**Kick-off: brushed DC servo motor with encoder for wide-format inkjet printers**

A printer manufacturer needs a motor for its carriage and media-feed belts. It will buy 20,000 a year, for fitting on its own line. The printer already has the servo drive, so we deliver only the motor with its position feedback.

**Ratings**
- 24 V, 100 W continuous electrical input, 2500 r/min.
- 0.29 N m continuous and 1.05 N m peak; the drive limits the current to 15 A.
- Endless rotation both ways, reversing at every carriage stroke.
- Feedback of 1000 lines a turn: two channels, differential, on a 5 V supply.

**It must mate with**
- A bracket with a 25 mm pilot bore and four M4 screws on a 38.5 mm circle.
- A belt pulley on a plain 8 mm shaft that stands 33 mm out from the mounting face.
- A two-way power connector of 6.2 mm pitch and a 2 × 4 signal connector of 4.2 mm pitch. Fitters handle both plugs.

**Loads and room**
- 60 N of belt pull, 20 mm in front of the mounting face.
- A jammed belt may put 2.9 N m on the shaft without damage.
- The bay is 75 mm across, centred on the shaft, and 185 mm deep behind the mounting face; the leads may leave it.
- At most 1.7 kg.

**Environment and service**
- Indoors, up to 40 °C, in paper dust and ink mist, with no cooling air. IP40 with the mounting screws in.
- Repair depots must be able to change worn brushes.

This is a mid-priced product. Cost counts at every piece, but a motor that stops a printer costs the customer more.

We are a small-motor maker with machining, pressing, winding, assembly and test in house. Regular suppliers cover castings, forgings, plastics, rubber, sintered parts, sheet metal, springs, magnets, bearings, electronics, plating, heat treatment and print.

The designer's answer:

## What the belt and the drive ask for

At the motor's rating, 24 V must still turn the shaft at 2500 r/min against 0.29 N m. I allow 0.5 V at the brushes and 0.024 N m of drag. The drive's 15 A sets the peak torque. The belt pull bends the shaft ahead of the front bearing. A jam twists everything between pulley and bracket. The bay is deep, and reversals are frequent, so a long, slim rotor suits it.

| Choice | Taken | Alternative, and why it loses |
|---|---|---|
| Rotor | 35 mm across, 75 mm long | 45 mm across, 45 mm long gives the same D²L, but (45/35)² = 1.65 times the inertia |
| Magnets | Ferrite arcs | Neodymium shortens the motor, which the bay doesn't need, and costs more |
| Clamping | Two long bolts between the poles | Bolts outside the tube need ears on both shields |
| Feedback | Optical disc | A magnetic chip on the shaft end is cheaper, but its error can span several counts of 0.09° |

## Flux, turns and speed

Two poles of 126° each have two arcs, 45 mm long and 5.45 mm thick. At a remanence of 0.42 T, the magnets' mean area of 45.6 × 90 mm gives at most 1.7 mWb. I estimate that 1.27 mWb links the coils; the back-EMF of a first sample must confirm it. Ferrite of 0.39 T would link 1.19 mWb, and a hot motor would then give only 0.99 N m at 15 A.

Eleven coils of 18 turns make 396 conductors: 396 × 1.27 mWb / 2π = 0.080 N m/A. With about 0.60 ohm:

- Current: (0.29 + 0.024) / 0.080 = 3.9 A.
- Speed: (23.5 − 3.9 × 0.60) / 0.080 = 264 rad/s, or 2520 r/min.

The wire is 0.67 mm thick, because 0.63 mm, with 0.68 ohm, would give just under 2500. A nineteenth turn would bring it down to 2390. A slot's 36 wires, 0.75 mm over the enamel, take 36 × 0.75² = 20 mm² of the 29 mm² inside its coat.

The tube is also the yoke. Half a pole's flux, 0.64 mWb, would put 1.8 T into 4 × 90 mm of wall. Spread over the tube's full section of about 510 mm², it is 1.25 T. The real value lies between. A wall of 3.5 mm would take up to 2.0 T.

The rotor's flux also crosses the shaft, so the shaft is of magnetic 420 stainless. The ring between slots and shaft has only 2 × 3.5 × 75 = 525 mm², which alone would saturate. The core is skewed by one slot against cogging.

## Keeping a 0.5 mm air gap

The magnet seat and the front register are bored in one chucking, so the stock's wall error stays out of the gap. A 3 mm ring of the drawn 45 mm bore stops the magnets. Two spring clips spread the poles, and their tongues snap into keyways in that ring, which clocks the field. A key on the brush carrier fits a notch in the tube and clocks the brushes to it.

The tie bolts run inside the clips, 20 mm from the axis. Their 3.55 mm shanks clear the rotor by 20 − 17.5 − 1.775 = 0.725 mm. A 4.2 mm neck centres each in its 4.3 mm hole.

## Belt pull and jam

The bearings stand 136 mm apart. The front one, a 608, carries 60 × 160.5 / 136 = 71 N, against a rating of some 3 kN. At the 7.6 mm ring groove the pull bends the shaft with 60 × 21 / 43 = 29 MPa, and a jam twists it with 2900 / 86 = 34 MPa.

The 608 sits between a collar and a retaining ring and is bonded into its shield, so it locates the shaft both ways. The rear 698 slides under about 30 N from a wave washer, which takes up expansion; a shim picked at assembly takes up the length errors.

Tightened to 1 N m, each bolt pulls about 1.2 kN. Friction at a tube end then holds 2400 × 0.15 × 0.026 = 9 N m.

## Brushes that come out at the rear

Each 5 × 8 mm brush carries 3.9 / 0.4 = 9.8 A/cm². A torsion spring presses it with 14 N mm / 9.5 mm = 1.5 N when new and about 1.05 N when worn. After 6.5 mm of wear, the end of a slot stops the braid, 1 mm outside the wires on the risers.

The rear bearing, 19 mm across, is smaller than the 21 mm commutator. The rear shield can therefore leave with the brushes while the front end stays together. A cone on the commutator's heel lifts the brushes onto the bars.

## Reading 1000 lines

At 2500 r/min the signal runs at 41.7 kHz; the slotted module is good for 100 kHz. The 0.5 mm disc runs in a 1.8 mm slot. It is centred optically on a brass hub, and the hub sits on a 6 mm ground stub. Moulded pins locate the module, and a spigot locates the housing. Line drivers make the signals differential, with surge protection at the cable pads because the plug is handled.

## Pieces and how they are made

| Piece | Material | Process and what it asks |
|---|---|---|
| Tube | S235 | Sawn from drawn tube, bored from both ends, notched, broached, painted |
| Shields | A380 | Die cast with 5° pockets; seats turned |
| Tie bolts | C10C | Headed, rolled; the shank is the rolling diameter |
| Clips | 301 strip | Stamped, formed |
| Shaft | 420 | Turned, hardened, journals ground |
| Laminations, 150 | M400-50A | Progressive die, from insulated strip |
| Sleeve, brush carrier | PA6-GF30 V0 | Moulded, drafted |
| Brush guides | C260 brass | Stamped; lugs folded over |
| Brush springs | 301 wire | Coiled |
| Grommet | NBR | Compression moulded |
| Encoder housing, lid | PBT-GF30 | Moulded |
| Code hub | C360 brass | Turned, tapped |
| Encoder board | FR4 | Assembled in a panel |
| Labels | PET | Die cut |

Magnets, bearings, rings, washers, commutator, brushes, wire, epoxy powder for the slots, code disc, optical module, line drivers, surge array, plugs, cable bush, shrink sleeve, ties and screws are bought.

## Leads

The two 2.4 mm power leads are tied to a saddle on the brush carrier, which takes their pull, and leave through the grommet. The signal cable leaves the encoder through a bush, with a tie behind it.

## Assembly and depot work

1. Press the core onto the shaft, coat its slots with epoxy, add sleeve and commutator, wind, skim, balance and fit the bearings.
2. Screw the brush carrier to the rear shield, seat the rotor, then slide in the brushes from outside.
3. Bond the magnets into the tube, push in the clips and magnetise.
4. Lower the tube over the rotor, add the front shield and tighten the bolts from the rear.
5. Fit the encoder. A slip gauge centres the disc in its slot while the hub is locked.

To change brushes, a depot takes off the encoder, which partly covers one bolt, then the bolts and the rear shield. The new braids are soldered to their guides. On refitting, the brushes must be held back past the bearing, and the disc must be gauged again. That is the price of a round body without brush caps. The brushes meet the bearing while they are still 2.5 mm outside the tube, so they are held back there, in the open. A 0.8 mm steel pin through both walls of each guide keeps the brush 2.5 mm out from its running place, and is drawn out sideways once the brush is 2 mm onto the bearing. The depots get two such pins with the new brushes.

## Check against the brief

| Target | Verdict |
|---|---|
| 0.29 N m at 2500 r/min | Not shown: 2520 cold, about 2640 hot, but 2% more flux gives 2480 cold; see the peak torque |
| 100 W input | Not shown, with nothing to spare: to hold 2500 r/min, back-EMF, copper and brushes take 3.92 A × 23.8 V = 93 W cold and 4.36 A × 22.9 V = 100 W hot, with a tenth less flux, which a sample must show; if it draws more, the wire must grow thicker |
| 1.05 N m at 15 A | Not shown; reached barely, in the middle of the magnets' range: 15 × 0.080 − 0.024 = 1.18 cold, 15 × 0.072 − 0.024 = 1.06 hot. More flux would soon cost the 2500 r/min cold. That leaves 1% on an estimated flux, while the magnets' remanence varies by about 2%, and 2% less gives 1.03 hot. The magnets must therefore be sorted by strength, and a sample must show the torque hot and the speed cold, and which magnets to refuse |
| Endless rotation both ways | Met: nothing limits the shaft's turn; what the reversals do to brushes and knurled seat is to be tested |
| 1000 lines, differential, 5 V | Met: two line drivers stand on the encoder board |
| Bracket, shaft, plugs | Met: 25 mm pilot, four M4 on 38.5 mm, 8 mm shaft 33 mm out, plugs of 6.2 and 4.2 mm pitch |
| 60 N belt pull | Met: 29 MPa, times 4 at most for the groove's notch, is 116 MPa, against some 250 that even soft 420 bears in endless turning |
| 2.9 N m jam | Shaft and clamping hold: 34 MPa against some 200 at which soft 420 yields in shear, and 9 N m against 2.9; knurled core seat to be tested |
| Bay 75 × 185 mm | Met: 67 mm over the encoder's corners, 167 mm deep |
| 1.7 kg | Met by estimate: the pieces add up to about 1.6 kg, which a weighed sample must confirm |
| 40 °C, no cooling air | To be tested; 100 − 76 = 24 W stay in the motor, and copper alone loses about 16 W hot |
| IP40 | To be tested; the front shield's hole leaves (10 − 8) / 2 = 1 mm round the shaft, but the shielded 608-2Z right behind it, drawn with a gap of 0.25 mm, stops the 1 mm test wire; the mounting holes go right through |
| Paper dust, ink mist | Open: IP40 stops neither, so disc and commutator must be tried in both before release |
| Brush change | To be tested, with the pins that hold the brushes back |
| 20,000 a year, mid price | Processes suit the volume; not costed |

The tightest places are the air gap, where tolerances may take nearly 0.3 mm, and the bolts beside the rotor, where play and bow may take most of the 0.725 mm. How much bow a bolt may have must be worked out before release.

The sample that must run hot and cold still holds up the release of the model that follows.

design.py (build123d, millimetres) builds the pieces and their assembly, and ends with product, the parts list, where each made piece names the folder of its shop programs. Its other words: bodies: what moves as one, the first standing still; joins: how the copies of a body hold; joints: a tree, each at 0 in the pose drawn; flexible: thin and springy; stops: copies that meet at the end of a range; springs: their two ends; cables: drawn only; order: each copy with the way it comes from, and how far; show: about six seconds of the product at work; stands: false if it is held, hung or bolted down; mounted: what a wall, door or bench holds; set: formed after fitting; part_of: the larger machine; in_place: wound, tied or threaded where it sits; yearly: how many are made in a year; spec: the ratings, loads, sizes and flows of such a product; drives: what moves each axis. Part 1 of 2:

FILE: design.py
"""Brushed DC servo motor, 24 V, 100 W, 2500 r/min, with a differential encoder of 1000 lines."""

from math import cos, degrees, pi, radians, sin, tan

from build123d import *


# Motor frame: z runs along the shaft and is 0 on the mounting face, x points at the grommet.
ROLL = 59

# Tube
BODY_D, TUBE_BORE, TUBE_L = 55, 47, 137  # the wall is the yoke; the magnets' seat is bored H8 in one chucking with the front register
STOP_BORE, STOP_L = 45, 3  # a ring of the drawn bore is left as the magnets' stop
KEYWAY_W, KEYWAY_R = 6, 23.3  # two keyways in that ring clock the field
REGISTER_D, REGISTER_L = 49.5, 5  # H7 seats of the shields
SEAT_LEAD_IN = 2  # the cone from the front register down to the magnets' seat
SPIGOT_D = REGISTER_D - 0.04
LEAD_IN, EDGE = 0.5, 0.3
KEY_ANGLE, KEY_W, KEY_T, KEY_PLAY = 90, 10, 1, 0.2

# Bearings: 608-2Z in front, 698-2Z behind. The rear one is smaller than the commutator, so that the brushes pass over it.
BEARING_BORE = 8
FRONT_BEARING_D, FRONT_BEARING_W, FRONT_RING_D = 22, 7, 12.5
REAR_BEARING_D, REAR_BEARING_W, REAR_RING_D = 19, 6, 11.5
JOURNAL_D, FRONT_SEAT_D, REAR_SEAT_D = BEARING_BORE + 0.006, FRONT_BEARING_D + 0.02, REAR_BEARING_D + 0.01  # k5, H7 bonded, H6 sliding
RING_GROOVE_D, RING_GROOVE_W, RING_T = 7.6, 0.9, 0.8  # DIN 471 for an 8 mm shaft
SHIM_T, WAVE_GAP, WAVE_T, WAVE_PRESS = 0.2, 0.8, 0.2, 0.3
WASHER_BORE, WASHER_D = 14, 18.8

# Shields
FRONT_RIM, FRONT_SPIGOT, FRONT_FLOOR = 4, 4, 1
PILOT_D, PILOT_H, RECESS_D, RECESS_H, FRONT_BORE = 25, 2.5, 16, 0.5, 10
RELIEF_D, RELIEF_H = 18, 1.3  # clears the inner ring and its retaining ring
RIM_CHAMFER = 0.4  # where each shield meets the tube
MOUNT_PCD, MOUNT_ANGLES, FACE_THREAD, FACE_SINK = 38.5, (0, 90, 180, 270), 4, 4.4
TIE_PCD, TIE_ANGLES = 40, (135, 315)
REAR_T, REAR_RIM, REAR_STEP_D, REAR_EDGE_R = 8, 2.5, 52.4, 2
REAR_SPIGOT, REAR_FLOOR, REAR_HUB_H, REAR_BORE = 3, 4.5, 12, 10
TIE_RECESS_D, TIE_RECESS_H, TIE_HOLE = 9, 4.5, 4.3  # ISO 273 fine
FRONT_HUB_D, REAR_HUB_D, POCKET_D, WEB, CORE_DRAFT, RIM_DRAFT = 28, 25, 44, 3, 5, 2

# Tie bolts
TIE_L, TIE_SHANK, TIE_THREAD_L, TIE_HEAD_D, TIE_HEAD_H, TIE_HEAD_R = 143, 3.55, 12, 7, 2.8, 1.5
TIE_NECK_D, TIE_NECK_L = 4.2, 4  # centres the bolt in its hole, which keeps the shank off the rotor
TIE_CROSS = (3.8, 0.9, 1.7)  # span, arm and depth of the recess

# Field
POLE_ANGLES = (45, 225)
MAGNET_L, MAGNET_BORE, POLE_ARC, BOND_LINE = 45, 36, 126, 0.05
FLANK = 90 - POLE_ARC / 2
CLIP_T, CLIP_R, CLIP_BACK, CLIP_TIP = 0.3, 1.2, 22.65, 18.5
CLIP_FLAT, CLIP_SLOPE = 10, 15  # the back is flat over the tie bolt, and slopes to both sides with the tube's bore
CLIP_FRONT, CLIP_REAR, CLIP_LEAD_IN = MAGNET_L - 2, 7 - MAGNET_L, 3  # from the middle of the field
CLIP_PRESS, CLIP_LEAN = 0.3, FLANK - 5  # each leg stands open by this much, and presses with about 30 N
EAR_W, EAR_L, EAR_R, EAR_ANGLE = 3, 2.5, 1.8, 120
EAR_Z = MAGNET_L - 0.3  # the ears hook over the magnets' front ends
TONGUE_W, TONGUE_NECK, TONGUE_L, TONGUE_ANGLE = KEYWAY_W - 0.2, 1, 10.2, 2.5  # lies in the tube's keyway
BARB_W, BARB_Z, NOSE_L, NOSE_ANGLE = KEYWAY_W + 1.6, -MAGNET_L - STOP_L - 0.4, 1.5, 42  # its wider head snaps in behind the ring
FORK_W, FORK_Z = 3.6, BARB_Z - 0.6  # the head's nose is forked round the tie bolt

# Shaft
SHAFT_D, SHAFT_OUT, SHAFT_CHAMFER = 8, 33, 0.8
CENTRE_D, CENTRE_PILOT, CENTRE_DEPTH = 2.65, 1.25, 3  # centre hole DIN 332 A 1.25
CORE_BORE, CORE_PRESS = 9, 0.04
COLLAR_D = 10  # the core stops on one end of it, the front bearing on the other
STUB_D, STUB_L, STUB_PLAY = 6, 20, 0.006  # g5

# Armature
SLOTS, COIL_SPAN = 11, 5
SLOT_PITCH = 360 / SLOTS
ROTOR_D, LAMINATION_T, LAMINATIONS = 35, 0.5, 150
CORE_L, SKEW = LAMINATIONS * LAMINATION_T, SLOT_PITCH
TOOTH_W, SLOT_ROOT, SLOT_TOP, SLOT_MOUTH, SLOT_R = 2.6, 8, 16.3, 2, 0.9
COAT_T, COAT_RUN, COIL_PLAY = 0.25, 16, 0.05
WIRE_D, HOOK_R = 0.67, 0.38
FAN_L, LAYER_T, LAYER_PITCH = 2.5, 1.85, 1.95  # the end turns lie in six layers
LAYER_BORE, LAYER_D, HEAD_D, NECK_ARC = 13.1, 24.6, 33.8, 24
SLEEVE_BORE, SLEEVE_D, SLEEVE_DRAFT = 9.25, 11.6, 0.5

# Commutator, as skimmed
COMMUTATOR_D, BAR_L, BAR_T, BAR_GAP, BAR_BEND_R, UNDERCUT = 21, 11, 1, 0.5, 0.8, 0.9
TANG_W, TANG_NECK, RISER_L, TANG_R = 1.6, 0.2, 1.2, (COMMUTATOR_D - BAR_T) / 2 - 0.04  # the risers pass inside the braid of a worn brush
DOVETAIL_NECK, DOVETAIL_W, DOVETAIL_H = 1.4, 2.6, 1.6
HOOK_FACE, HEEL_L = BAR_L + TANG_NECK + BAR_BEND_R + BAR_T, 4  # the heel is a cone that lifts the brushes from the rear bearing onto the bars

# Brush gear
CARRIER_D, CARRIER_BORE, CARRIER_T, CARRIER_FLAT = 47, 23, 2, 22
POST_PCD, POST_ANGLES, POST_D, POST_SINK = 39, (90, 270), 7, 1
POST_THREAD, POST_TAP_L, POST_DRILL_L = 3, 5.4, 6.3
KEY_NECK_W, KEY_LEG_LEAN = 5, 0.45
GUARD_R, GUARD_T, GUARD_H, GUARD_ARC = 11.7, 1.1, 2.9, 130
BRUSH_W, BRUSH_H, BRUSH_L, BRUSH_PLAY = 5, 8, 12.5, 0.06  # IEC 60136
BRUSH_WEAR, BRUSH_LIFT, BRUSH_GROOVE = 6.5, 1.6, (0.5, 0.8)  # depth and width of the spring's seat
BRUSH_BACK = COMMUTATOR_D / 2 + BRUSH_L
GUIDE_T, GUIDE_R, GUIDE_MOUTH, GUIDE_END = 0.4, 0.4, 11.5, 22.5
GUIDE_W, GUIDE_H = BRUSH_W + 2 * BRUSH_PLAY, BRUSH_H + 2 * BRUSH_PLAY
LUG_X, LUG_W, LUG_FOLD = (15, 19.5), 2.6, 1.6
TERMINAL_L, TERMINAL_EYE, TERMINAL_HOLE = 6, 4.4, 1.5
PIN_X, PIN_HOLE = GUIDE_MOUTH + 0.9, 0.9  # a depot's 0.8 mm pin through both walls holds the brush back from the rear bearing
BRAID_D, BRAID_X, BRAID_ROOT = 1.2, BRUSH_BACK - 1.8, 1.5
BRAID_SLOT_X, BRAID_SLOT_W = BRAID_X - BRUSH_WEAR - BRAID_D / 2, 1.6  # the slot's end stops a worn brush by the root of its braid
LEG_SLOT_X, LEG_SLOT_W = BRUSH_BACK - BRUSH_WEAR, 1.2

# Brush spring: 0.1 N mm a degree on a 9.5 mm arm gives 1.5 N on a new brush and 1.05 N on a worn one.
SPRING_WIRE, SPRING_R, SPRING_COILS, SPRING_PRELOAD = 0.5, 2.25, 7, 140
SPRING_POST, SPRING_POST_D, SPRING_POST_H = (19, 9.5), 3.5, 5.5
SPRING_TAIL, PEG_D, PEG_H = 5.5, 1.6, 1.5
LEG_ANGLE, KNEE_ANGLE, TOE_ANGLE, KNEE_R, SHIN_L, TOE_L = 42, 56, 50, 1, 2, 1
SPRING_SEAT = BRUSH_BACK - BRUSH_GROOVE[0] + SPRING_WIRE / 2
LEG_L = (SPRING_SEAT - SPRING_POST[0] + (SPRING_R + KNEE_R) * sin(radians(LEG_ANGLE)) - SHIN_L * cos(radians(LEG_ANGLE + KNEE_ANGLE))
         + KNEE_R * (1 - 2 * sin(radians(LEG_ANGLE + KNEE_ANGLE)))) / cos(radians(LEG_ANGLE))

# Grommet and power leads
NOTCH_W, GROMMET_Z, GROMMET_W, GROMMET_LIP = 8, 5.5, 10.5, 1
LEAD_D, LEAD_PITCH = 2.4, 3.4
INNER_LIP_W, INNER_LIP_T = NOTCH_W + 4, 1.5
LEAD_TIE_X, TIE_SLOT_W = 18.5, 1.1  # a cable tie binds the leads to a saddle on the brush carrier

# Encoder. Its frame: z points away from the rear face, x at the cable.
ENCODER_ANGLE, ENCODER_W, ENCODER_END, ENCODER_H, ENCODER_EDGE_R = 79, 31.6, 29.5, 18, 1.5
ENCODER_WALL, ENCODER_FLOOR, ENCODER_DRAFT = 1.8, 2, 1
SILL_H, ENCODER_RIM, LID_T, LID_PLAY = 3.5, 0.9, 1.5, 0.15
ENCODER_SPIGOT_D, ENCODER_SPIGOT_H, ENCODER_BORE = REAR_BORE - 0.04, 1.5, 7
BASE_SCREWS, BASE_THREAD = ((0, 7.5), (0, -7.5)), 2.5
LID_SCREWS = ((10, 12.3), (10, -12.3))
LID_POST_D, PILOT_HOLE, POST_CORE_H = 4.8, 1.65, 9
CABLE_D, CABLE_H, BUSH_D, BUSH_HOLE, BUSH_LIP = 5, 11, 10, 7, 1.1
TIE_X, TIE_W, TIE_T, TIE_LOCK = 25, 1.8, 0.8, 3  # cable tie behind the bush
CODE_HUB_D, CODE_HUB_L, CODE_SPIGOT_L, SET_SCREW, SET_SCREW_Z = 12, 6.8, 2, 3, 2.3  # the set screw lies above the module, in reach from the open end
DISC_D, DISC_BORE, DISC_T, DISC_PLAY = 25, 9, 0.5, 0.1  # the play lets the track be centred optically on the hub's bore, to 0.01
BOARD_H, BOARD_T, BOARD_W, BOARD_NOSE_W = 4.4, 1, 27, 14
BOARD_NOSE, BOARD_SHOULDER, BOARD_END, BOARD_R = 7, 12.8, 26.2, 1
BOARD_SCREWS, BOARD_HOLE, PAD_HOLE = ((16, 10), (16, -10)), 2.5, 0.8
MODULE_SIZE, MODULE_SLOT = (10, 11, 6.5), 1.8
ALIGN_PINS, ALIGN_D, ALIGN_L = ((11, 4), (11, -4)), 1.5, 1.2  # moulded pins pass through the board into the module, on both sides of its lens
ALIGN_PLAY, ALIGN_HOLE = 0.04, 2  # in the module and in the board
DISC_H = BOARD_H + BOARD_T + (MODULE_SIZE[2] - DISC_T) / 2
HUB_TOP = DISC_H + DISC_T + CODE_HUB_L
MODULE_PINS = [(15.5, y) for y in (-3, -1, 1, 3)]  # ground, A, +5 V, B
CORE_PADS = [(x, y) for x in (21, 19) for y in (-4, -2, 0, 2)][:7]
DRIVERS, SURGE_AT = ((22, 9), (22, -9)), (24, -1)

# Plugs. Their frames: z runs from the wire face to the mouth, y points at the latch.
SIGNAL_PITCH, SIGNAL_BODY, SIGNAL_L = 4.2, (18, 9.6, 10.5), 19.6  # 5557 series, 2 x 4
SIGNAL_WAYS = [((i - 1.5) * SIGNAL_PITCH, (j - 0.5) * SIGNAL_PITCH) for j in range(2) for i in range(4)]
POWER_PITCH, POWER_BODY, POWER_L = 6.2, (13, 7.2, 18), 27  # L6.2 series, 2 ways
POWER_WAYS = [(-POWER_PITCH / 2, 0), (POWER_PITCH / 2, 0)]
CONTACT_Z, CRIMP_L, WELL_L = 4, 6, 6
CORE_D, SHRINK_L, JACKET_END = 1, 30, 22

# Labels: length round the tube, width along it, angle and z of the middle
LABEL_T, LABEL_R = 0.15, 1
RATING_LABEL, SERIAL_LABEL, CAUTION_LABEL = (41, 25.5, 0, -70), (8.5, 25.5, 52.7, -69.5), (25, 15, -1, -12.3)
SEAL_LABEL, SEAL_AT = (10, 15.5), (9, 6.8)

# Places along the shaft
Z_JOINT = -FRONT_RIM - TUBE_L
Z_REAR = Z_JOINT - REAR_T
Z_FRONT_BEARING = -FRONT_FLOOR - FRONT_BEARING_W
Z_REAR_BEARING = Z_REAR + REAR_FLOOR + SHIM_T + WAVE_GAP
Z_RINGS = (-FRONT_FLOOR, Z_REAR_BEARING + REAR_BEARING_W)
Z_GROOVES = (Z_RINGS[0], Z_RINGS[1] + RING_T - RING_GROOVE_W)
Z_CORE, Z_BARS, Z_CARRIER = -102, -131.5, -130.5
Z_FIELD = Z_CORE + CORE_L / 2
STOP_H = Z_FIELD - MAGNET_L - Z_JOINT
SLEEVE_L = Z_CORE - COAT_T - (Z_BARS + HOOK_FACE)
Z_SEAT = (Z_BARS - HEEL_L, Z_CORE + CORE_L)
Z_STUB = Z_REAR_BEARING - 1
SADDLE_H = Z_CARRIER - Z_JOINT - GROMMET_Z - LEAD_D / 2
POST_L = Z_CARRIER - Z_JOINT

UP = (Align.CENTER, Align.CENTER, Align.MIN)
DOWN = (Align.CENTER, Align.CENTER, Align.MAX)
OUTWARD = (Align.MIN, Align.CENTER)


def polar(radius, angle):
    return radius * cos(radians(angle)), radius * sin(radians(angle))


def on_circle(diameter, angles):
    return [polar(diameter / 2, angle) for angle in angles]


def lean(height, angle):
    return height * tan(radians(angle))


def profile(*points, plane=Plane.XZ):
    """A closed outline through (r, z) points; a third number rounds that corner."""
    with BuildSketch(plane) as sketch:
        with BuildLine():
            Polyline(*[p[:2] for p in points], close=True)
        make_face()
        for p in points:
            if len(p) == 3:
                fillet(sketch.vertices().sort_by_distance((*p[:2], 0))[0], p[2])
    return sketch.sketch


def cross(span, arm, z):
    """The outline of a cross recess."""
    with BuildSketch(Plane.XY.offset(z)) as sketch:
        Rectangle(span, arm)
        Rectangle(arm, span)
    return sketch.sketch


# ---------------------------------------------------------------- stator


def arch(width, foot, x):
    """The U of the grommet and of its notch, seen from outside the tube."""
    with BuildSketch(Plane.YZ.offset(x)) as sketch:
        with BuildLine():
            Polyline((-width / 2, GROMMET_Z), (-width / 2, foot), (width / 2, foot), (width / 2, GROMMET_Z))
            CenterArc((0, GROMMET_Z), width / 2, 0, 180)
        make_face()
    return sketch.sketch


def make_tube():
    outer, bore, seat, stop = BODY_D / 2, TUBE_BORE / 2, REGISTER_D / 2, STOP_BORE / 2
    end = [(seat, EDGE), (seat + EDGE, 0), (outer - EDGE, 0), (outer, EDGE)]
    inside = [(seat, TUBE_L - REGISTER_L), (bore, TUBE_L - REGISTER_L - SEAT_LEAD_IN), (bore, STOP_H, 0.4), (stop, STOP_H), (stop, STOP_H - STOP_L), (seat, STOP_H - STOP_L, 0.4)]
    with BuildPart() as tube:
        revolve(profile(*end, *[(r, TUBE_L - z) for r, z in reversed(end)], *inside), Axis.Z)
        Box(2 * KEYWAY_R, KEYWAY_W, TUBE_L, rotation=(0, 0, TIE_ANGLES[0]), align=UP, mode=Mode.SUBTRACT)
        extrude(arch(NOTCH_W, -1, bore - 2), 7, mode=Mode.SUBTRACT)
        with PolarLocations(bore, 1, KEY_ANGLE):
            Box(10, KEY_W + 2 * KEY_PLAY, KEY_T + KEY_PLAY, align=UP, mode=Mode.SUBTRACT)
    return tube.part


def shield_pockets(hub, ribs, top, depth):
    """The cored pockets between a shield's hub and spigot."""
    with BuildPart() as pockets:
        with BuildSketch(Plane.YX.offset(-top)) as plan:
            Circle(POCKET_D / 2)
            Circle(hub / 2, mode=Mode.SUBTRACT)
            for angle, width in ribs:
                Rectangle(BODY_D, width, rotation=90 - angle, align=OUTWARD, mode=Mode.SUBTRACT)
            fillet(plan.vertices(), 1.7)
        extrude(amount=depth, taper=CORE_DRAFT)
        fillet(pockets.edges().group_by(Axis.Z)[0], 0.8)
    return pockets.part


def make_front_shield():
    back, rim, spigot, seat, pilot = -FRONT_RIM - FRONT_SPIGOT, BODY_D / 2, SPIGOT_D / 2, FRONT_SEAT_D / 2, PILOT_D / 2
    with BuildPart() as shield:
        revolve(profile(
            (FRONT_BORE / 2, PILOT_H - RECESS_H), (RECESS_D / 2, PILOT_H - RECESS_H), (RECESS_D / 2, PILOT_H),
            (pilot - EDGE, PILOT_H), (pilot, PILOT_H - EDGE), (pilot, 0), (rim - lean(FRONT_RIM, RIM_DRAFT), 0),
            (rim - lean(RIM_CHAMFER, RIM_DRAFT), RIM_CHAMFER - FRONT_RIM), (rim - RIM_CHAMFER, -FRONT_RIM),
            (spigot, -FRONT_RIM), (spigot, back + LEAD_IN), (spigot - LEAD_IN, back), (seat + LEAD_IN, back), (seat, back + LEAD_IN),
            (seat, -FRONT_FLOOR), (RELIEF_D / 2, -FRONT_FLOOR), (RELIEF_D / 2, RELIEF_H - FRONT_FLOOR), (FRONT_BORE / 2, RELIEF_H - FRONT_FLOOR),
        ), Axis.Z)
        add(shield_pockets(FRONT_HUB_D, [(-a, 8) for a in MOUNT_ANGLES + TIE_ANGLES], -back, -back - WEB), rotation=(180, 0, 0), mode=Mode.SUBTRACT)
        with Locations(*on_circle(MOUNT_PCD, MOUNT_ANGLES), *on_circle(TIE_PCD, TIE_ANGLES)):
            CounterSinkHole(FACE_THREAD / 2, FACE_SINK / 2, counter_sink_angle=90)
        with Locations(*[(x, y, back) for x, y in on_circle(TIE_PCD, TIE_ANGLES)]):  # lead the bolts in
            Cone(FACE_THREAD / 2 + LEAD_IN, FACE_THREAD / 2, LEAD_IN, align=UP, mode=Mode.SUBTRACT)
    return shield.part


def post_seats():
    """The two recesses in the rear shield that locate the brush carrier's posts.."""
    depth = REAR_SPIGOT + 1
    with BuildPart() as seats:
        with BuildSketch(Plane.YX.offset(-REAR_T - depth)):
            with PolarLocations(POST_PCD / 2 + 5, 2, 90 - POST_ANGLES[0]):
                SlotCenterToCenter(10, POST_D + 0.2 + 2 * lean(depth, CORE_DRAFT))
        extrude(amount=depth, taper=CORE_DRAFT)
        fillet(seats.edges().group_by(Axis.Z)[0], 0.5)
    return seats.part


def make_rear_shield():
    rim, step, spigot, seat, top = BODY_D / 2, REAR_STEP_D / 2, SPIGOT_D / 2, REAR_SEAT_D / 2, REAR_T + REAR_SPIGOT
    ledge = REAR_T - REAR_RIM
    with BuildPart() as recess:
        revolve(profile((0, 0), (TIE_RECESS_D / 2, 0), (TIE_RECESS_D / 2 - lean(TIE_RECESS_H, CORE_DRAFT), TIE_RECESS_H, 0.5), (0, TIE_RECESS_H)), Axis.Z)
    with BuildPart() as shield:
        revolve(profile(
            (REAR_BORE / 2 + LEAD_IN, 0), (step - lean(ledge, RIM_DRAFT), 0, REAR_EDGE_R), (step, ledge - 0.5, 1.5),
            (rim - lean(REAR_RIM - 1, RIM_DRAFT), ledge + 1, 2), (rim - lean(RIM_CHAMFER, RIM_DRAFT), REAR_T - RIM_CHAMFER), (rim - RIM_CHAMFER, REAR_T),
            (spigot, REAR_T), (spigot, top - LEAD_IN), (spigot - LEAD_IN, top), (REAR_HUB_D / 2 - 0.3, top), (REAR_HUB_D / 2 - 0.5, REAR_HUB_H),
            (seat + LEAD_IN, REAR_HUB_H), (seat, REAR_HUB_H - LEAD_IN), (seat, REAR_FLOOR), (REAR_BORE / 2, REAR_FLOOR), (REAR_BORE / 2, LEAD_IN),
        ), Axis.Z)
        ribs = [(a, 12) for a in TIE_ANGLES] + [(a, 10.4) for a in POST_ANGLES] + [(20, 2.5), (200, 2.5)]
        add(shield_pockets(REAR_HUB_D, ribs, top, top - WEB), mode=Mode.SUBTRACT)
        add(post_seats(), mode=Mode.SUBTRACT)
        with Locations(*on_circle(TIE_PCD, TIE_ANGLES)):
            add(recess.part, mode=Mode.SUBTRACT)
            Hole(TIE_HOLE / 2)
        with Locations(*[(x, y, TIE_RECESS_H) for x, y in on_circle(TIE_PCD, TIE_ANGLES)]):  # leads the bolt's neck in
            Cone(TIE_HOLE / 2 + EDGE, TIE_HOLE / 2, EDGE, align=UP, mode=Mode.SUBTRACT)
        with Locations(*[(x, y, REAR_T) for x, y in on_circle(POST_PCD, POST_ANGLES)]):
            Cylinder(POST_THREAD / 2, POST_TAP_L, align=DOWN, mode=Mode.SUBTRACT)
            Cylinder(1.25, POST_DRILL_L, align=DOWN, mode=Mode.SUBTRACT)
        with PolarLocations(BASE_SCREWS[0][1], 2, ENCODER_ANGLE + 90):
            Cylinder(BASE_THREAD / 2, REAR_FLOOR, align=UP, mode=Mode.SUBTRACT)
    return shield.part


def make_tie_bolt():
    shank, neck, thread, start = TIE_SHANK / 2, TIE_NECK_D / 2, FACE_THREAD / 2, TIE_THREAD_L - TIE_L
    with BuildPart() as bolt:
        revolve(profile(
            (0, TIE_HEAD_H), (TIE_HEAD_D / 2, TIE_HEAD_H, TIE_HEAD_R), (TIE_HEAD_D / 2, 0, 0.3), (neck, 0, 0.2), (neck, -TIE_NECK_L), (shank, -TIE_NECK_L - 1),
            (shank, start), (thread, start), (thread, LEAD_IN - TIE_L), (thread - LEAD_IN, -TIE_L), (0, -TIE_L),
        ), Axis.Z)
        extrude(cross(*TIE_CROSS[:2], TIE_HEAD_H), -TIE_CROSS[2], mode=Mode.SUBTRACT)
    return bolt.part


def make_magnet():
    inner, outer = MAGNET_BORE / 2, TUBE_BORE / 2 - BOND_LINE
    with BuildPart() as magnet:
        with BuildSketch(Plane.XZ.rotated((0, 0, -POLE_ARC / 2))):
            with Locations((inner, 0)):
                Rectangle(outer - inner, MAGNET_L, align=Align.MIN)
        revolve(axis=Axis.Z, revolution_arc=POLE_ARC)
        chamfer(magnet.edges(), 0.4)
    return magnet.part


def bent_strip(plane, start, neck, bends, width):
    """A tab of the magnet spring: it runs up the plane from start, then bends toward the plane's x; bends are (angle, straight length)."""
    with BuildPart() as tab:
        with BuildLine() as path:
            run = Line((0, start), (0, start + neck))
            for angle, length in bends:
                bend = JernArc(run @ 1, run % 1, EAR_R + CLIP_T / 2, -angle)
                run = Line(bend @ 1, bend @ 1 + (bend % 1) * length)
        with BuildSketch(Plane.XZ.offset(-start)):
            Rectangle(CLIP_T, width)
        sweep(path=path.line)
    return plane.location * tab.part


def clip_side(inset=0.0):
    """The corners of one side of the magnet spring, inset from its outside: the end of the flat back, the knee and the toe."""
    along, across = Vector(*polar(1, 90 - CLIP_LEAN)), Vector(*polar(1, -CLIP_LEAN))
    toe = Vector(*polar(CLIP_TIP, 90 - FLANK)) + Vector(*polar(CLIP_PRESS, -FLANK)) - across * inset
    hip, normal = Vector(CLIP_FLAT / 2 - lean(inset, CLIP_SLOPE / 2), CLIP_BACK - inset), Vector(*polar(1, 90 - CLIP_SLOPE))
    return hip, toe + along * ((hip - toe).dot(normal) / along.dot(normal)), toe


def make_magnet_spring():
    """A channel of spring strip, pushed in between the poles, which it spreads. Its ears land on the magnets and its tongue snaps into the tube's keyway; the tie bolt runs inside it."""
    t = CLIP_T
    along, across = Vector(*polar(1, 90 - CLIP_LEAN)), Vector(*polar(1, -CLIP_LEAN))
    (*inner, tip), (*outer, toe) = clip_side(t), clip_side()
    side = [*[(p.X, p.Y, CLIP_R) for p in inner], (tip.X, tip.Y), (toe.X, toe.Y), *[(p.X, p.Y, CLIP_R + t) for p in reversed(outer)]]
    root = toe + along * (EAR_W / 2) - across * (t / 2)
    ear = bent_strip(Plane(root, x_dir=across, z_dir=-along), CLIP_FRONT, EAR_Z - CLIP_FRONT, [(EAR_ANGLE, EAR_L)], EAR_W)
    tongue = bent_strip(Plane((0, CLIP_BACK - t / 2, 0), x_dir=(0, 1, 0), z_dir=(-1, 0, 0)), -CLIP_REAR, TONGUE_NECK,
                        [(TONGUE_ANGLE, TONGUE_L), (-NOSE_ANGLE, NOSE_L)], BARB_W)
    with BuildPart() as clip:
        extrude(profile(*side, *[(-p[0], *p[1:]) for p in reversed(side)], plane=Plane.XY.offset(CLIP_REAR)), CLIP_FRONT - CLIP_REAR, dir=(0, 0, 1))
        leg = Plane(toe + Vector(0, 0, CLIP_REAR), x_dir=along, z_dir=across)
        lead_in = extrude(profile((0, 0), (CLIP_LEAD_IN, 0), (0, 2 * CLIP_LEAD_IN), plane=leg), 2 * t, both=True, mode=Mode.SUBTRACT)
        mirror(lead_in, Plane.YZ, mode=Mode.SUBTRACT)
        add([ear, mirror(ear, Plane.YZ, mode=Mode.PRIVATE), tongue])
        with Locations(*[(side * (TONGUE_W + BARB_W) / 2, CLIP_BACK, CLIP_REAR) for side in (1, -1)]):  # the tongue's waist
            Box(BARB_W, BARB_W, CLIP_REAR - BARB_Z, align=DOWN, mode=Mode.SUBTRACT)
        with Locations((0, CLIP_BACK, FORK_Z)):
            Box(FORK_W, BARB_W, TONGUE_L, align=DOWN, mode=Mode.SUBTRACT)
    return clip.part


def inner_ring(diameter, width):
    with BuildPart() as ring:
        Cylinder(diameter / 2, width, align=UP)
        Hole(BEARING_BORE / 2)
    return ring.part


def outer_ring(diameter, width, inner):
    with BuildPart() as ring:
        Cylinder(diameter / 2, width, align=UP)
        chamfer(ring.edges().filter_by(GeomType.CIRCLE), 0.3)
        Hole(inner / 2 + 0.25)
        with Locations((0, 0, 0), (0, 0, width)):  # the dust shields lie below the faces
            Cylinder(diameter / 2 - 1.5, 0.6, mode=Mode.SUBTRACT)
    return ring.part


def make_bearing_inner_ring():
    return inner_ring(FRONT_RING_D, FRONT_BEARING_W)


def make_bearing_outer_ring():
    return outer_ring(FRONT_BEARING_D, FRONT_BEARING_W, FRONT_RING_D)


def make_rear_bearing_inner_ring():
    return inner_ring(REAR_RING_D, REAR_BEARING_W)


def make_rear_bearing_outer_ring():
    return outer_ring(REAR_BEARING_D, REAR_BEARING_W, REAR_RING_D)


def make_retaining_ring():
    with BuildPart() as ring:
        with BuildSketch():
            with Locations((-0.35, 0)):
                Circle(4.95)
            with Locations((5, 0)):
                RectangleRounded(3.6, 5.6, 1.1)
            Circle(RING_GROOVE_D / 2, mode=Mode.SUBTRACT)
            Rectangle(8, 0.8, align=OUTWARD, mode=Mode.SUBTRACT)
            with Locations((5.4, 1.6), (5.4, -1.6)):
                Circle(0.6, mode=Mode.SUBTRACT)
        extrude(amount=RING_T)
    return ring.part


def make_shim():
    with BuildPart() as shim:
        Cylinder(WASHER_D / 2, SHIM_T, align=UP)
        Hole(WASHER_BORE / 2)
    return shim.part


def make_wave_washer():
    rise = WAVE_GAP + WAVE_PRESS - WAVE_T
    rims = [Edge.make_spline([Vector(*polar(d / 2, a), rise * sin(radians(1.5 * a)) ** 2) for a in range(0, 360, 15)], periodic=True) for d in (WASHER_BORE, WASHER_D)]
    with BuildPart() as washer:
        add(Solid.extrude(Face.make_surface_from_curves(*rims), (0, 0, WAVE_T)))
    return washer.part


# ---------------------------------------------------------------- rotor


def make_shaft():
    r, journal, seat, stub, end = SHAFT_D / 2, JOURNAL_D / 2, (CORE_BORE + CORE_PRESS) / 2, (STUB_D - STUB_PLAY) / 2, Z_STUB - STUB_L
    with BuildPart() as shaft:
        revolve(profile(
            (0, SHAFT_OUT), (r - SHAFT_CHAMFER, SHAFT_OUT), (r, SHAFT_OUT - SHAFT_CHAMFER), (r, 1), (journal, 0),
            (journal, Z_FRONT_BEARING), (COLLAR_D / 2, Z_FRONT_BEARING), (COLLAR_D / 2, Z_SEAT[1]), (seat, Z_SEAT[1]), (seat, Z_SEAT[0] + 1), (journal, Z_SEAT[0]),
            (journal, Z_STUB + EDGE), (journal - EDGE, Z_STUB), (stub, Z_STUB), (stub, end + LEAD_IN), (stub - LEAD_IN, end), (0, end),
        ), Axis.Z)
        with BuildSketch(Plane.XZ):
            with Locations(*[(RING_GROOVE_D / 2, z) for z in Z_GROOVES]):
                Rectangle(1, RING_GROOVE_W, align=Align.MIN)
        revolve(axis=Axis.Z, mode=Mode.SUBTRACT)
        with Locations(Pos(0, 0, SHAFT_OUT), Pos(0, 0, end) * Rot(180, 0, 0)):
            CounterSinkHole(CENTRE_PILOT / 2, CENTRE_D / 2, CENTRE_DEPTH, 60)
    return shaft.part


def slot(inset=0.0, root=SLOT_ROOT, top=SLOT_TOP, mouth=False):
    """One rotor slot between parallel teeth, or what lies inset from its walls."""
    apex = (TOOTH_W / 2 + inset) / sin(pi / SLOTS)
    x, y = polar(ROTOR_D, SLOT_PITCH / 2)
    with BuildSketch() as sketch:
        Polygon((apex, 0), (apex + x, -y), (apex + x, y), align=None)
        Circle(top - inset, mode=Mode.INTERSECT)
        Circle(root + inset, mode=Mode.SUBTRACT)
        fillet([v for v in sketch.vertices() if abs(v.Y) > 0.01], SLOT_R - inset)
        if mouth:
            with Locations((top - 1, 0)):
                Rectangle(4, SLOT_MOUTH, align=OUTWARD)
    return sketch.sketch


def make_lamination():
    with BuildPart() as lamination:
        with BuildSketch():
            Circle(ROTOR_D / 2)
            Circle(CORE_BORE / 2, mode=Mode.SUBTRACT)
            with PolarLocations(0, SLOTS):
                add(slot(mouth=True), mode=Mode.SUBTRACT)
        extrude(amount=LAMINATION_T)
    return lamination.part


def skewed(section):
    """A section drawn through the core along its skew."""
    return Solid.make_loft([(Pos(0, 0, CORE_L * k / 4) * Rot(0, 0, SKEW * k / 4) * section).face().outer_wire() for k in range(5)])


def make_slot_insulation():
    """The epoxy coat that lines the slots, covers both ends of the core and runs out along the collar."""
    with BuildSketch() as lining:
        add(slot(0.04))
        add(slot(COAT_T, mouth=True), mode=Mode.SUBTRACT)
    with BuildPart() as coat:
        with BuildSketch(Plane.XY.offset(-COAT_T), Plane.XY.offset(CORE_L)):
            Circle(ROTOR_D / 2 - 0.3)
            Circle(COLLAR_D / 2, mode=Mode.SUBTRACT)
            with PolarLocations(0, SLOTS):
                add(slot(COAT_T - 0.05, mouth=True), mode=Mode.SUBTRACT)
        extrude(amount=COAT_T)
        with BuildSketch(Plane.XY.offset(CORE_L)):
            Circle(COLLAR_D / 2 + COAT_T)
            Circle(COLLAR_D / 2, mode=Mode.SUBTRACT)
        extrude(amount=COAT_RUN)
        liner = skewed(lining.sketch)
        add(coat.part.fuse(*[Rot(0, 0, k * SLOT_PITCH) * liner for k in range(SLOTS)], glue=True), mode=Mode.REPLACE)
    return coat.part


def coil_side(root, top, side):
    """The half of a slot that one coil fills; its neighbour in the slot lies beside it."""
    with BuildSketch() as half:
        add(slot(COAT_T + COIL_PLAY, root, top))
        with Locations((0, side * (2 * COIL_PLAY + ROTOR_D / 2))):
            Rectangle(2 * ROTOR_D, ROTOR_D, mode=Mode.INTERSECT)
    return half.sketch


def end_turn():
    """Where a coil crosses the end of the core, round the shaft. It widens at both ends to meet the coil's sides."""
    span, bore, rim, head = COIL_SPAN * SLOT_PITCH, LAYER_BORE / 2, LAYER_D / 2, HEAD_D / 2
    corners = [(bore, 0.1), (head, 0.1), (head, NECK_ARC / 2), (rim, NECK_ARC)]
    near, far = ([polar(r, start + side * a) for r, a in corners] for start, side in ((0, 1), (span, -1)))
    with BuildPart() as turn:
        with BuildSketch(Plane.XY.offset(-LAYER_T / 2)) as plan:
            with BuildLine():
                for points, side in ((near, 1), (far, -1)):
                    Line(*points[:2])
                    RadiusArc(*points[1:3], -side * head)
                    Line(*points[2:])
                RadiusArc(near[3], far[3], -rim)
                RadiusArc(near[0], far[0], -bore)
            make_face()
            fillet(plan.vertices(), 0.6)
        extrude(amount=LAYER_T)
        fillet(turn.edges().filter_by(Plane.XY), 0.5)
    return turn.part


def coil(layer):
    """18 turns of 0.67 mm wire round five teeth. Its end turns lie on those of the layer wound before, and its sides rise outside them. Drawn as one bundle"""
    span, inset, lay = COIL_SPAN * SLOT_PITCH, COAT_T + COIL_PLAY, WIRE_D / 2
    level = FAN_L + layer * LAYER_PITCH + LAYER_T / 2
    ends, crossing = ((0, 0, -1), (CORE_L, SKEW, 1)), end_turn()
    with BuildPart() as bundle:
        for angle, side in ((0, 1), (span, -1)):
            section, riser = coil_side(SLOT_ROOT, SLOT_TOP, side), coil_side(LAYER_D / 2 - inset + 2 * COIL_PLAY, HEAD_D / 2 + inset - COIL_PLAY, side)
            add(skewed(Rot(0, 0, angle) * section))
            for z, turn, way in ends:
                place = Pos(0, 0, z) * Rot(0, 0, angle + turn)
                extrude(place * section, inset, dir=(0, 0, way))
                loft([place * Pos(0, 0, way * inset) * section, place * Pos(0, 0, way * FAN_L) * riser], ruled=True)
                extrude(place * Pos(0, 0, way * FAN_L) * riser, level - FAN_L, dir=(0, 0, way))
        for z, turn, way in ends:
            add(Pos(0, 0, z + way * level) * Rot(0, 0, turn) * crossing)
        # its start and finish run along the sleeve, under the later layers, and are hooked round the risers of two neighbouring bars
        face, under = Z_BARS + HOOK_FACE - Z_CORE, (SLEEVE_D + LAYER_BORE) / 4
        tip = TANG_R + BAR_BEND_R + BAR_T / 2 + RISER_L
        for side in (1, -1):
            plane = Plane(Rot(0, 0, (span + SKEW + side * SLOT_PITCH) / 2) * Pos(0, -side * TANG_W / 4) * Plane.XZ.location)
            with BuildLine(plane) as lead:
                FilletPolyline(
                    (under + 2, -level), (under, -level), (under, face + lay), (tip + lay, face + lay),
                    (tip + lay, face - BAR_T - lay), (tip - RISER_L + WIRE_D, face - BAR_T - lay), radius=HOOK_R,
                )
            with BuildSketch(Plane(plane.from_local_coords((under + 2, -level)), z_dir=plane.x_dir)):
                Circle(lay)
            sweep(path=lead.line)
    return bundle.part


def make_coil_a():
    return coil(0)


def make_coil_b():
    return coil(1)


def make_coil_c():
    return coil(2)


def make_coil_d():
    return coil(3)


def make_coil_e():
    return coil(4)


def make_coil_f():
    return coil(5)


def make_shaft_sleeve():
    taper = lean(SLEEVE_L, SLEEVE_DRAFT)
    with BuildPart() as sleeve:
        revolve(profile((SLEEVE_BORE / 2 + taper, 0), (SLEEVE_D / 2, 0), (SLEEVE_D / 2 - taper, SLEEVE_L), (SLEEVE_BORE / 2, SLEEVE_L)), Axis.Z)
    return sleeve.part


def make_commutator_bar():
    outer, root = COMMUTATOR_D / 2, COMMUTATOR_D / 2 - BAR_T
    bend = BAR_BEND_R + BAR_T / 2
    with BuildPart() as bar:
        with BuildSketch(Plane.XY.offset(-HEEL_L / 2)):
            apex = BAR_GAP / 2 / sin(pi / SLOTS)
            x, y = polar(COMMUTATOR_D, SLOT_PITCH / 2)
            Polygon((apex, 0), (apex + x, -y), (apex + x, y), align=None)
            Circle(outer, mode=Mode.INTERSECT)
            Circle(root, mode=Mode.SUBTRACT)
            Polygon((root - DOVETAIL_H, -DOVETAIL_W / 2), (root, -DOVETAIL_NECK / 2), (root, DOVETAIL_NECK / 2), (root - DOVETAIL_H, DOVETAIL_W / 2), align=None)
        extrude(amount=BAR_L + HEEL_L / 2)
        revolve(profile((outer - UNDERCUT, -HEEL_L / 2), (outer + UNDERCUT, -HEEL_L / 2), (outer + UNDERCUT, HEEL_L / 2)), Axis.Z, mode=Mode.SUBTRACT)
        with BuildLine(Plane.XZ) as path:  # the riser that takes the coil ends
            Line((TANG_R, BAR_L), (TANG_R, BAR_L + TANG_NECK))
            knee = CenterArc((TANG_R + bend, BAR_L + TANG_NECK), bend, 180, -90)
            PolarLine(knee @ 1, RISER_L, 0)
        with BuildSketch(Plane.XY.offset(BAR_L)):
            with Locations((TANG_R, 0)):
                Rectangle(BAR_T, TANG_W)
        sweep(path=path.line)
    return bar.part


def make_commutator_hub():
    bore, floor = CORE_BORE / 2, COMMUTATOR_D / 2 - UNDERCUT
    with BuildPart() as hub:
        revolve(profile(
            (bore, -HEEL_L), (floor - UNDERCUT, -HEEL_L), (floor, -HEEL_L / 2), (floor, BAR_L), (floor - UNDERCUT, BAR_L), (floor - UNDERCUT, HOOK_FACE),
            (bore + LEAD_IN, HOOK_FACE), (bore, HOOK_FACE - LEAD_IN),
        ), Axis.Z)
        with PolarLocations(0, SLOTS):
            add(make_commutator_bar(), mode=Mode.SUBTRACT)
    return hub.part


# ---------------------------------------------------------------- brush gear


def make_brush_carrier():
    rim, leg, leads = CARRIER_D / 2, POST_L - CARRIER_T, LEAD_PITCH + LEAD_D
    with BuildPart() as carrier:
        with BuildSketch():
            Circle(rim)
            Circle(CARRIER_BORE / 2, mode=Mode.SUBTRACT)
            with PolarLocations(TIE_PCD / 2 + 3, 2, TIE_ANGLES[0]):
                SlotCenterToCenter(6, 5.5, mode=Mode.SUBTRACT)
            with Locations((CARRIER_FLAT, 0)):  # clears the grommet
                Rectangle(4, BODY_D, align=OUTWARD, mode=Mode.SUBTRACT)
            with PolarLocations(0, 2, POLE_ANGLES[0]):  # slots for the guides' lugs
                with Locations(*[(x, side * (GUIDE_W / 2 + 0.5)) for x in LUG_X for side in (1, -1)]):
                    Rectangle(LUG_W + 0.2, 1.1, mode=Mode.SUBTRACT)
            with Locations(*[(LEAD_TIE_X + TIE_W / 2, side * (leads + TIE_SLOT_W) / 2) for side in (1, -1)]):  # the lead tie runs through these
                Rectangle(TIE_W + 0.2, TIE_SLOT_W, mode=Mode.SUBTRACT)
        extrude(amount=-CARRIER_T)
        with Locations((LEAD_TIE_X + TIE_W / 2, 0, -CARRIER_T)):  # and draws the leads onto this saddle
            Box(TIE_W + 0.2, leads, SADDLE_H - CARRIER_T, align=DOWN)
        with PolarLocations(0, 2, POLE_ANGLES[0]):  # each spring's post, and the peg for its tail
            with Locations(SPRING_POST):
                Cone(SPRING_POST_D / 2, SPRING_POST_D / 2 - lean(SPRING_POST_H, 1), SPRING_POST_H, align=UP)
            with Locations((SPRING_POST[0] - SPRING_TAIL + PEG_D / 2, SPRING_POST[1] - SPRING_R - (SPRING_WIRE + PEG_D) / 2)):
                Cylinder(PEG_D / 2, PEG_H, align=UP)
        chamfer(carrier.edges().group_by(Axis.Z)[-1], LEAD_IN)
        with Locations(*[(x, y, -POST_L) for x, y in on_circle(POST_PCD, POST_ANGLES)]):
            Cone(POST_D / 2, POST_D / 2 + lean(leg, 1), leg, align=UP)
        chamfer(carrier.edges().group_by(Axis.Z)[0], 0.4)
        with BuildSketch(Plane.XZ.rotated((0, 0, POLE_ANGLES[1]))):  # a guard keeps the long lead off the commutator
            with Locations((GUARD_R, -CARRIER_T - GUARD_H)):
                Rectangle(GUARD_T, GUARD_H, align=Align.MIN)
        revolve(axis=Axis.Z, revolution_arc=GUARD_ARC)
        # one post carries the key that clocks the tube
        for z, reach, width in ((-CARRIER_T, rim, KEY_NECK_W + 0.3), (-POST_L + KEY_T, rim + KEY_LEG_LEAN, KEY_NECK_W)):
            with BuildSketch(Plane.XY.offset(z)):
                with PolarLocations(POST_PCD / 2, 1, KEY_ANGLE):
                    Rectangle(reach - POST_PCD / 2, width, align=OUTWARD)
        loft()
        with BuildSketch(Plane.XY.offset(-POST_L)):
            Circle(BODY_D / 2 + 0.2)
            Circle(REGISTER_D / 2 + 0.2, mode=Mode.SUBTRACT)
            Rectangle(BODY_D, KEY_W, rotation=KEY_ANGLE, align=OUTWARD, mode=Mode.INTERSECT)
            with PolarLocations(POST_PCD / 2, 1, KEY_ANGLE):
                Rectangle(6, KEY_NECK_W, align=OUTWARD)
        extrude(amount=KEY_T)
        with Locations(*on_circle(POST_PCD, POST_ANGLES)):
            Cone(1.65, 1.8, POST_L, align=DOWN, mode=Mode.SUBTRACT)
            Cylinder(3, POST_SINK, align=DOWN, mode=Mode.SUBTRACT)
    return carrier.part


def make_brush_guide(folded=True):
    """A brass channel with three lugs that fold under the carrier, and a solder terminal. The brush goes in from behind, where the slots for braid and spring are open."""
    half, t, r, top = GUIDE_W / 2, GUIDE_T, GUIDE_R, GUIDE_H + GUIDE_T
    wall = [(half, GUIDE_H, r), (half, 0), (half + t, 0), (half + t, top, r + t)]
    with BuildPart() as guide:
        extrude(profile(*wall, *[(-p[0], *p[1:]) for p in reversed(wall)], plane=Plane.YZ.offset(GUIDE_MOUTH)), GUIDE_END - GUIDE_MOUTH, dir=(1, 0, 0))
        for plane, across, end, width in ((Plane.XY.offset(top), 0, BRAID_SLOT_X, BRAID_SLOT_W), (Plane.XZ.offset(-half), GUIDE_H / 2, LEG_SLOT_X, LEG_SLOT_W)):
            with BuildSketch(plane):
                with Locations((GUIDE_END, across)):
                    SlotOverall(2 * (GUIDE_END - end), width)
            extrude(amount=-t, mode=Mode.SUBTRACT)
        for x in LUG_X:
            for side in (1, -1):
                terminal = (x, side) == (LUG_X[1], 1)
                tip = -TERMINAL_L if terminal else -CARRIER_T - pi / 4 * t - LUG_FOLD
                lug = [(half, 0), (half, tip), (half + t, tip), (half + t, 0)]
                if folded and not terminal:
                    lug[1:3] = (half, -CARRIER_T), (half - LUG_FOLD, -CARRIER_T), (half - LUG_FOLD, -CARRIER_T - t), (half + t, -CARRIER_T - t, t)
                extrude(profile(*[(side * p[0], *p[1:]) for p in lug], plane=Plane.YZ.offset(x)), LUG_W / 2, both=True)
        with Locations((LUG_X[1], half, -TERMINAL_EYE)):
            Cylinder(TERMINAL_HOLE / 2, 4 * t, rotation=(90, 0, 0), mode=Mode.SUBTRACT)
        with Locations((PIN_X, 0, GUIDE_H / 2)):
            Cylinder(PIN_HOLE / 2, 2 * GUIDE_W, rotation=(90, 0, 0), mode=Mode.SUBTRACT)
    return guide.part


def make_brush():
    depth, width = BRUSH_GROOVE
    with BuildPart() as brush:
        with Locations((BRUSH_BACK, 0)):
            Box(BRUSH_L + 0.4, BRUSH_W, BRUSH_H, align=(Align.MAX, Align.CENTER, Align.CENTER))
        chamfer(brush.edges().filter_by(Axis.X) + brush.edges().group_by(Axis.X)[0], 0.5)
        Cylinder(COMMUTATOR_D / 2, 2 * BRUSH_H, mode=Mode.SUBTRACT)
        with Locations((BRUSH_BACK, 0)):  # seat of the spring
            Box(2 * depth, BRUSH_W, width, mode=Mode.SUBTRACT)
        with Locations((BRAID_X, 0, BRUSH_H / 2)):  # the stiff root of the braid
            Cylinder(BRAID_D / 2, BRAID_ROOT, align=UP)
    return brush.part

def spring_leg():
    """The brush spring's working leg, from the top coil to its toe."""
    with BuildLine() as leg:
        start = Vector(SPRING_POST) + Vector(polar(SPRING_R, -90 - LEG_ANGLE))
        run = PolarLine(start, LEG_L, -LEG_ANGLE)
        for angle, length in ((-KNEE_ANGLE, SHIN_L), (TOE_ANGLE, TOE_L)):
            bend = JernArc(run @ 1, run % 1, KNEE_R, angle)
            run = Line(bend @ 1, bend @ 1 + (bend % 1) * length)
    return Pos(0, 0, GUIDE_H / 2) * leg.wire()


def make_brush_spring():
    """A torsion spring, wound tighter by its load."""
    (x, y), lay, leg = SPRING_POST, SPRING_WIRE / 2, spring_leg()
    with BuildPart() as spring:
        with Locations(SPRING_POST):
            Cylinder(SPRING_R + lay + 0.01, GUIDE_H / 2 + lay + 0.01, align=UP)
            Hole(SPRING_R - lay - 0.01)
        with BuildSketch(Plane.YZ.offset(x)):
            with Locations((y - SPRING_R, lay + 0.01)):
                Circle(lay)
        extrude(amount=-SPRING_TAIL)
        with BuildSketch(Plane(leg @ 0, z_dir=leg % 0)):
            Circle(lay)
        sweep(path=leg)
    return spring.part


def band(inner, outer, width, foot):
    """A U-shaped patch of the grommet between two radii of the tube."""
    with BuildPart() as patch:
        extrude(arch(width, foot, 0), BODY_D)
        Cylinder(outer, BODY_D, rotation=(0, 0, 180), mode=Mode.INTERSECT)
        Cylinder(inner, BODY_D, rotation=(0, 0, 180), mode=Mode.SUBTRACT)
    return patch.part


def make_grommet():
    outer, bore = BODY_D / 2, REGISTER_D / 2
    with BuildPart() as grommet:
        add(band(outer, outer + GROMMET_LIP, GROMMET_W, -GROMMET_LIP))
        add(band(bore, outer, NOTCH_W, 0))
        add(band(bore - INNER_LIP_T, bore, INNER_LIP_W, REAR_SPIGOT + 0.2))
        with BuildSketch(Plane.YZ.offset(outer)):  # the bead round the leads
            with Locations((0, GROMMET_Z)):
                SlotOverall(8.6, 7)
        extrude(amount=GROMMET_LIP + 0.7)
        fillet(grommet.faces().sort_by(Axis.X)[-1].edges(), 0.6)
        with BuildSketch(Plane.YZ):
            with Locations((LEAD_PITCH / 2, GROMMET_Z), (-LEAD_PITCH / 2, GROMMET_Z)):
                Circle(LEAD_D / 2)
        extrude(amount=BODY_D, mode=Mode.SUBTRACT)
    return grommet.part


# ---------------------------------------------------------------- encoder


def encoder_tub(inset, floor, top=ENCODER_H):
    """The encoder's drafted plan, inset from its outside, running on past the cable end."""
    with BuildPart() as tub:
        with BuildSketch(Plane.XY.offset(floor)):
            with Locations((ENCODER_END / 2 + 1, 0)):
                SlotCenterToCenter(ENCODER_END + 2, ENCODER_W - 2 * inset + 2 * lean(floor, ENCODER_DRAFT))
        extrude(amount=top - floor)
        draft([f for f in tub.faces() if abs(f.normal_at().Z) < 0.5], Plane.XY.offset(floor), -ENCODER_DRAFT)
    return tub.part


def encoder_side(inset=0.0, floor=0.0, slope=ENCODER_DRAFT, reach=ENCODER_W):
    """The encoder's side view, drawn across its width: the top, the rounded edge and the cable end."""
    end, top = ENCODER_END - inset, ENCODER_H - inset
    with BuildPart() as side:
        extrude(profile(
            (-reach, floor), (end + lean(CABLE_H - floor, slope), floor), (end + lean(CABLE_H - top, slope), top, ENCODER_EDGE_R - inset / 2), (-reach, top),
        ), reach, both=True)
    return side.part


def make_encoder_housing():
    seat = ENCODER_H - LID_T
    with BuildPart() as room:
        add(encoder_tub(ENCODER_WALL, ENCODER_FLOOR))
        fillet(room.edges().group_by(Axis.Z)[0], 0.6)
        with Locations((ENCODER_END - ENCODER_WALL, 0, 0)):  # leaves the sill
            Box(ENCODER_W, 2 * ENCODER_W, SILL_H, align=(Align.MIN, Align.CENTER, Align.MIN), mode=Mode.SUBTRACT)
    with BuildPart() as rebate:
        add(encoder_tub(ENCODER_RIM, SILL_H))
        with Locations((-3 * LID_PLAY, 0, 0)):
            add(encoder_side(LID_T), mode=Mode.SUBTRACT)
    with BuildPart() as post:
        pin, tip = ALIGN_D / 2, BOARD_H + BOARD_T + ALIGN_L
        revolve(profile((0, 0), (pin + 0.9, 0), (pin + 0.8, BOARD_H), (pin, BOARD_H), (pin, tip - EDGE), (pin - EDGE, tip), (0, tip)), Axis.Z)
    with BuildPart() as housing:
        add(encoder_tub(0, 0))
        add(room.part, mode=Mode.SUBTRACT)
        add(rebate.part, mode=Mode.SUBTRACT)
        add(encoder_side(), mode=Mode.INTERSECT)
        with Locations(*[(x, y, ENCODER_FLOOR) for x, y in LID_SCREWS]):
            Cone(LID_POST_D / 2 + 0.15, LID_POST_D / 2, seat - ENCODER_FLOOR, align=UP)
        with Locations(*[(x, y, seat) for x, y in LID_SCREWS]):
            Cylinder(PILOT_HOLE / 2, 6, align=DOWN, mode=Mode.SUBTRACT)
        with Locations(*LID_SCREWS):  # the posts are cored from below
            Cone(1.4, 1.2, POST_CORE_H, align=UP, mode=Mode.SUBTRACT)
        with Locations(*BOARD_SCREWS):
            Cone(2.5, 2.4, BOARD_H, align=UP)
            Hole(PILOT_HOLE / 2)
        with Locations(*ALIGN_PINS):
            add(post.part)
        Cylinder(ENCODER_SPIGOT_D / 2, ENCODER_SPIGOT_H, align=DOWN)
        chamfer(housing.edges().group_by(Axis.Z)[0], 0.3)
        with Locations((0, 0, -ENCODER_SPIGOT_H)):
            Cone(ENCODER_BORE / 2, ENCODER_BORE / 2 + 0.1, ENCODER_SPIGOT_H + ENCODER_FLOOR, align=UP, mode=Mode.SUBTRACT)
        with Locations(*BASE_SCREWS):
            Hole(BASE_THREAD / 2 + 0.2)
    return housing.part


def make_encoder_lid():
    with BuildPart() as lid:
        add(encoder_tub(ENCODER_RIM + LID_PLAY, SILL_H + LID_PLAY))
        add(encoder_side(), mode=Mode.INTERSECT)
        add(encoder_side(LID_T, slope=-ENCODER_DRAFT), mode=Mode.SUBTRACT)
        with Locations(*[(x, y, ENCODER_H) for x, y in LID_SCREWS]):
            CounterSinkHole(1.1, 1.95, counter_sink_angle=90)
        with Locations((ENCODER_END, 0, CABLE_H)):
            Cylinder(BUSH_HOLE / 2, 4 * LID_T, rotation=(0, 90, 0), mode=Mode.SUBTRACT)
    return lid.part


def make_code_hub():
    bore, outer, spigot, top = STUB_D / 2, CODE_HUB_D / 2, (DISC_BORE - DISC_PLAY) / 2, CODE_HUB_L + CODE_SPIGOT_L
    with BuildPart() as hub:
        revolve(profile(
            (bore, EDGE), (bore + EDGE, 0), (outer - EDGE, 0), (outer, EDGE), (outer, CODE_HUB_L), (spigot, CODE_HUB_L),
            (spigot, top - EDGE), (spigot - EDGE, top), (bore + EDGE, top), (bore, top - EDGE),
        ), Axis.Z)
        with BuildSketch(Plane.YZ):
            with Locations((0, SET_SCREW_Z)):
                Circle(SET_SCREW / 2)
        extrude(amount=outer, mode=Mode.SUBTRACT)
    return hub.part


def make_code_disc():
    with BuildPart() as disc:
        Cylinder(DISC_D / 2, DISC_T, align=UP)
        Hole(DISC_BORE / 2)
    return disc.part


def make_optical_module():
    """Stands on the board and on the housing's two pins; the code disc runs in its slot."""
    length, width, height = MODULE_SIZE
    with BuildPart() as module:
        with BuildSketch() as plan:
            with Locations((BOARD_NOSE, 0)):
                Rectangle(length, width, align=OUTWARD)
            chamfer(plan.vertices().group_by(Axis.X)[0], 2)
        extrude(amount=height)
        with Locations((0, 0, height / 2)):
            Box(DISC_D + 2, DISC_D, MODULE_SLOT, mode=Mode.SUBTRACT)
        with Locations(*ALIGN_PINS):
            Cylinder((ALIGN_D + ALIGN_PLAY) / 2, ALIGN_L + EDGE, align=UP, mode=Mode.SUBTRACT)
        with Locations(*MODULE_PINS):
            Cylinder(0.3, BOARD_T + 1, align=DOWN)
    return module.part


def make_encoder_board():
    side = [(BOARD_NOSE, BOARD_NOSE_W / 2), (BOARD_SHOULDER, BOARD_NOSE_W / 2), (BOARD_SHOULDER, BOARD_W / 2), (BOARD_END, BOARD_W / 2)]
    with BuildPart() as board:
        with BuildSketch() as plan:
            Polygon(*[(x, -y) for x, y in side], *reversed(side), align=None)
            fillet(plan.vertices(), BOARD_R)
        extrude(amount=BOARD_T)
        with Locations(*BOARD_SCREWS):
            Hole(BOARD_HOLE / 2)
        with Locations(*ALIGN_PINS):
            Hole(ALIGN_HOLE / 2)
        with Locations(*MODULE_PINS, *CORE_PADS):
            Hole(PAD_HOLE / 2)
    return board.part


def chip(length, width, height, span, leads):
    """A surface-mounted package with leads on both sides."""
    with BuildPart() as package:
        with Locations((0, 0, 0.1)):
            Box(width, length, height - 0.1, align=UP)
        with Locations(*[(0, y) for y in leads]):
            Box(span, 0.4, 0.2, align=UP)
    return package.part


def make_line_driver():
    return chip(4.9, 3.9, 1.7, 6, (-1.9, -0.63, 0.63, 1.9))


def make_surge_array():
    return chip(2.9, 1.6, 1.1, 2.8, (-0.95, 0, 0.95))


# ---------------------------------------------------------------- harness, labels and screws


def make_cable_bush():
    half = [(CABLE_D / 2, LID_T / 2 + BUSH_LIP, 0.6), (BUSH_D / 2, LID_T / 2 + BUSH_LIP, 1), (BUSH_D / 2, LID_T / 2), (BUSH_HOLE / 2, LID_T / 2)]
    with BuildPart() as bush:
        revolve(profile(*half, *[(p[0], -p[1], *p[2:]) for p in reversed(half)]), Axis.Z)
    return bush.part


def make_cable_tie():
    """Drawn tight round the cable, its tail cut off."""
    with BuildPart() as tie:
        with BuildSketch():
            with Locations((0, (CABLE_D + TIE_LOCK) / 2)):
                RectangleRounded(TIE_LOCK, TIE_LOCK, 0.5)
            Circle(CABLE_D / 2 + TIE_T)
            Circle(CABLE_D / 2, mode=Mode.SUBTRACT)
        extrude(amount=TIE_W)
    return tie.part


def make_lead_tie():
    """Drawn tight round both leads and the carrier's saddle, its tail cut off."""
    half, foot = (LEAD_PITCH + LEAD_D) / 2, -SADDLE_H - LEAD_D
    with BuildPart() as tie:
        for grow, mode in ((TIE_T, Mode.ADD), (0, Mode.SUBTRACT)):
            side = [(half + grow, foot - grow, LEAD_D / 2 + grow), (half + grow, grow, 0.05 + grow)]
            extrude(profile(*side, *[(-y, z, r) for y, z, r in reversed(side)], plane=Plane.YZ), TIE_W, dir=(1, 0, 0), mode=mode)
        with BuildSketch(Plane.YZ):
            with Locations((0, TIE_LOCK / 2)):
                RectangleRounded(TIE_LOCK, TIE_LOCK, 0.5)
        extrude(amount=TIE_W)
    return tie.part


def make_shrink_sleeve():
    r, wall = CABLE_D / 2, 0.4
    inside = [(r, 0), (r, JACKET_END), (r - 0.6, JACKET_END + 2), (r - 0.6, SHRINK_L)]
    with BuildPart() as sleeve:
        revolve(profile(*inside, *[(x + wall, z) for x, z in reversed(inside)]), Axis.Z)
    return sleeve.part
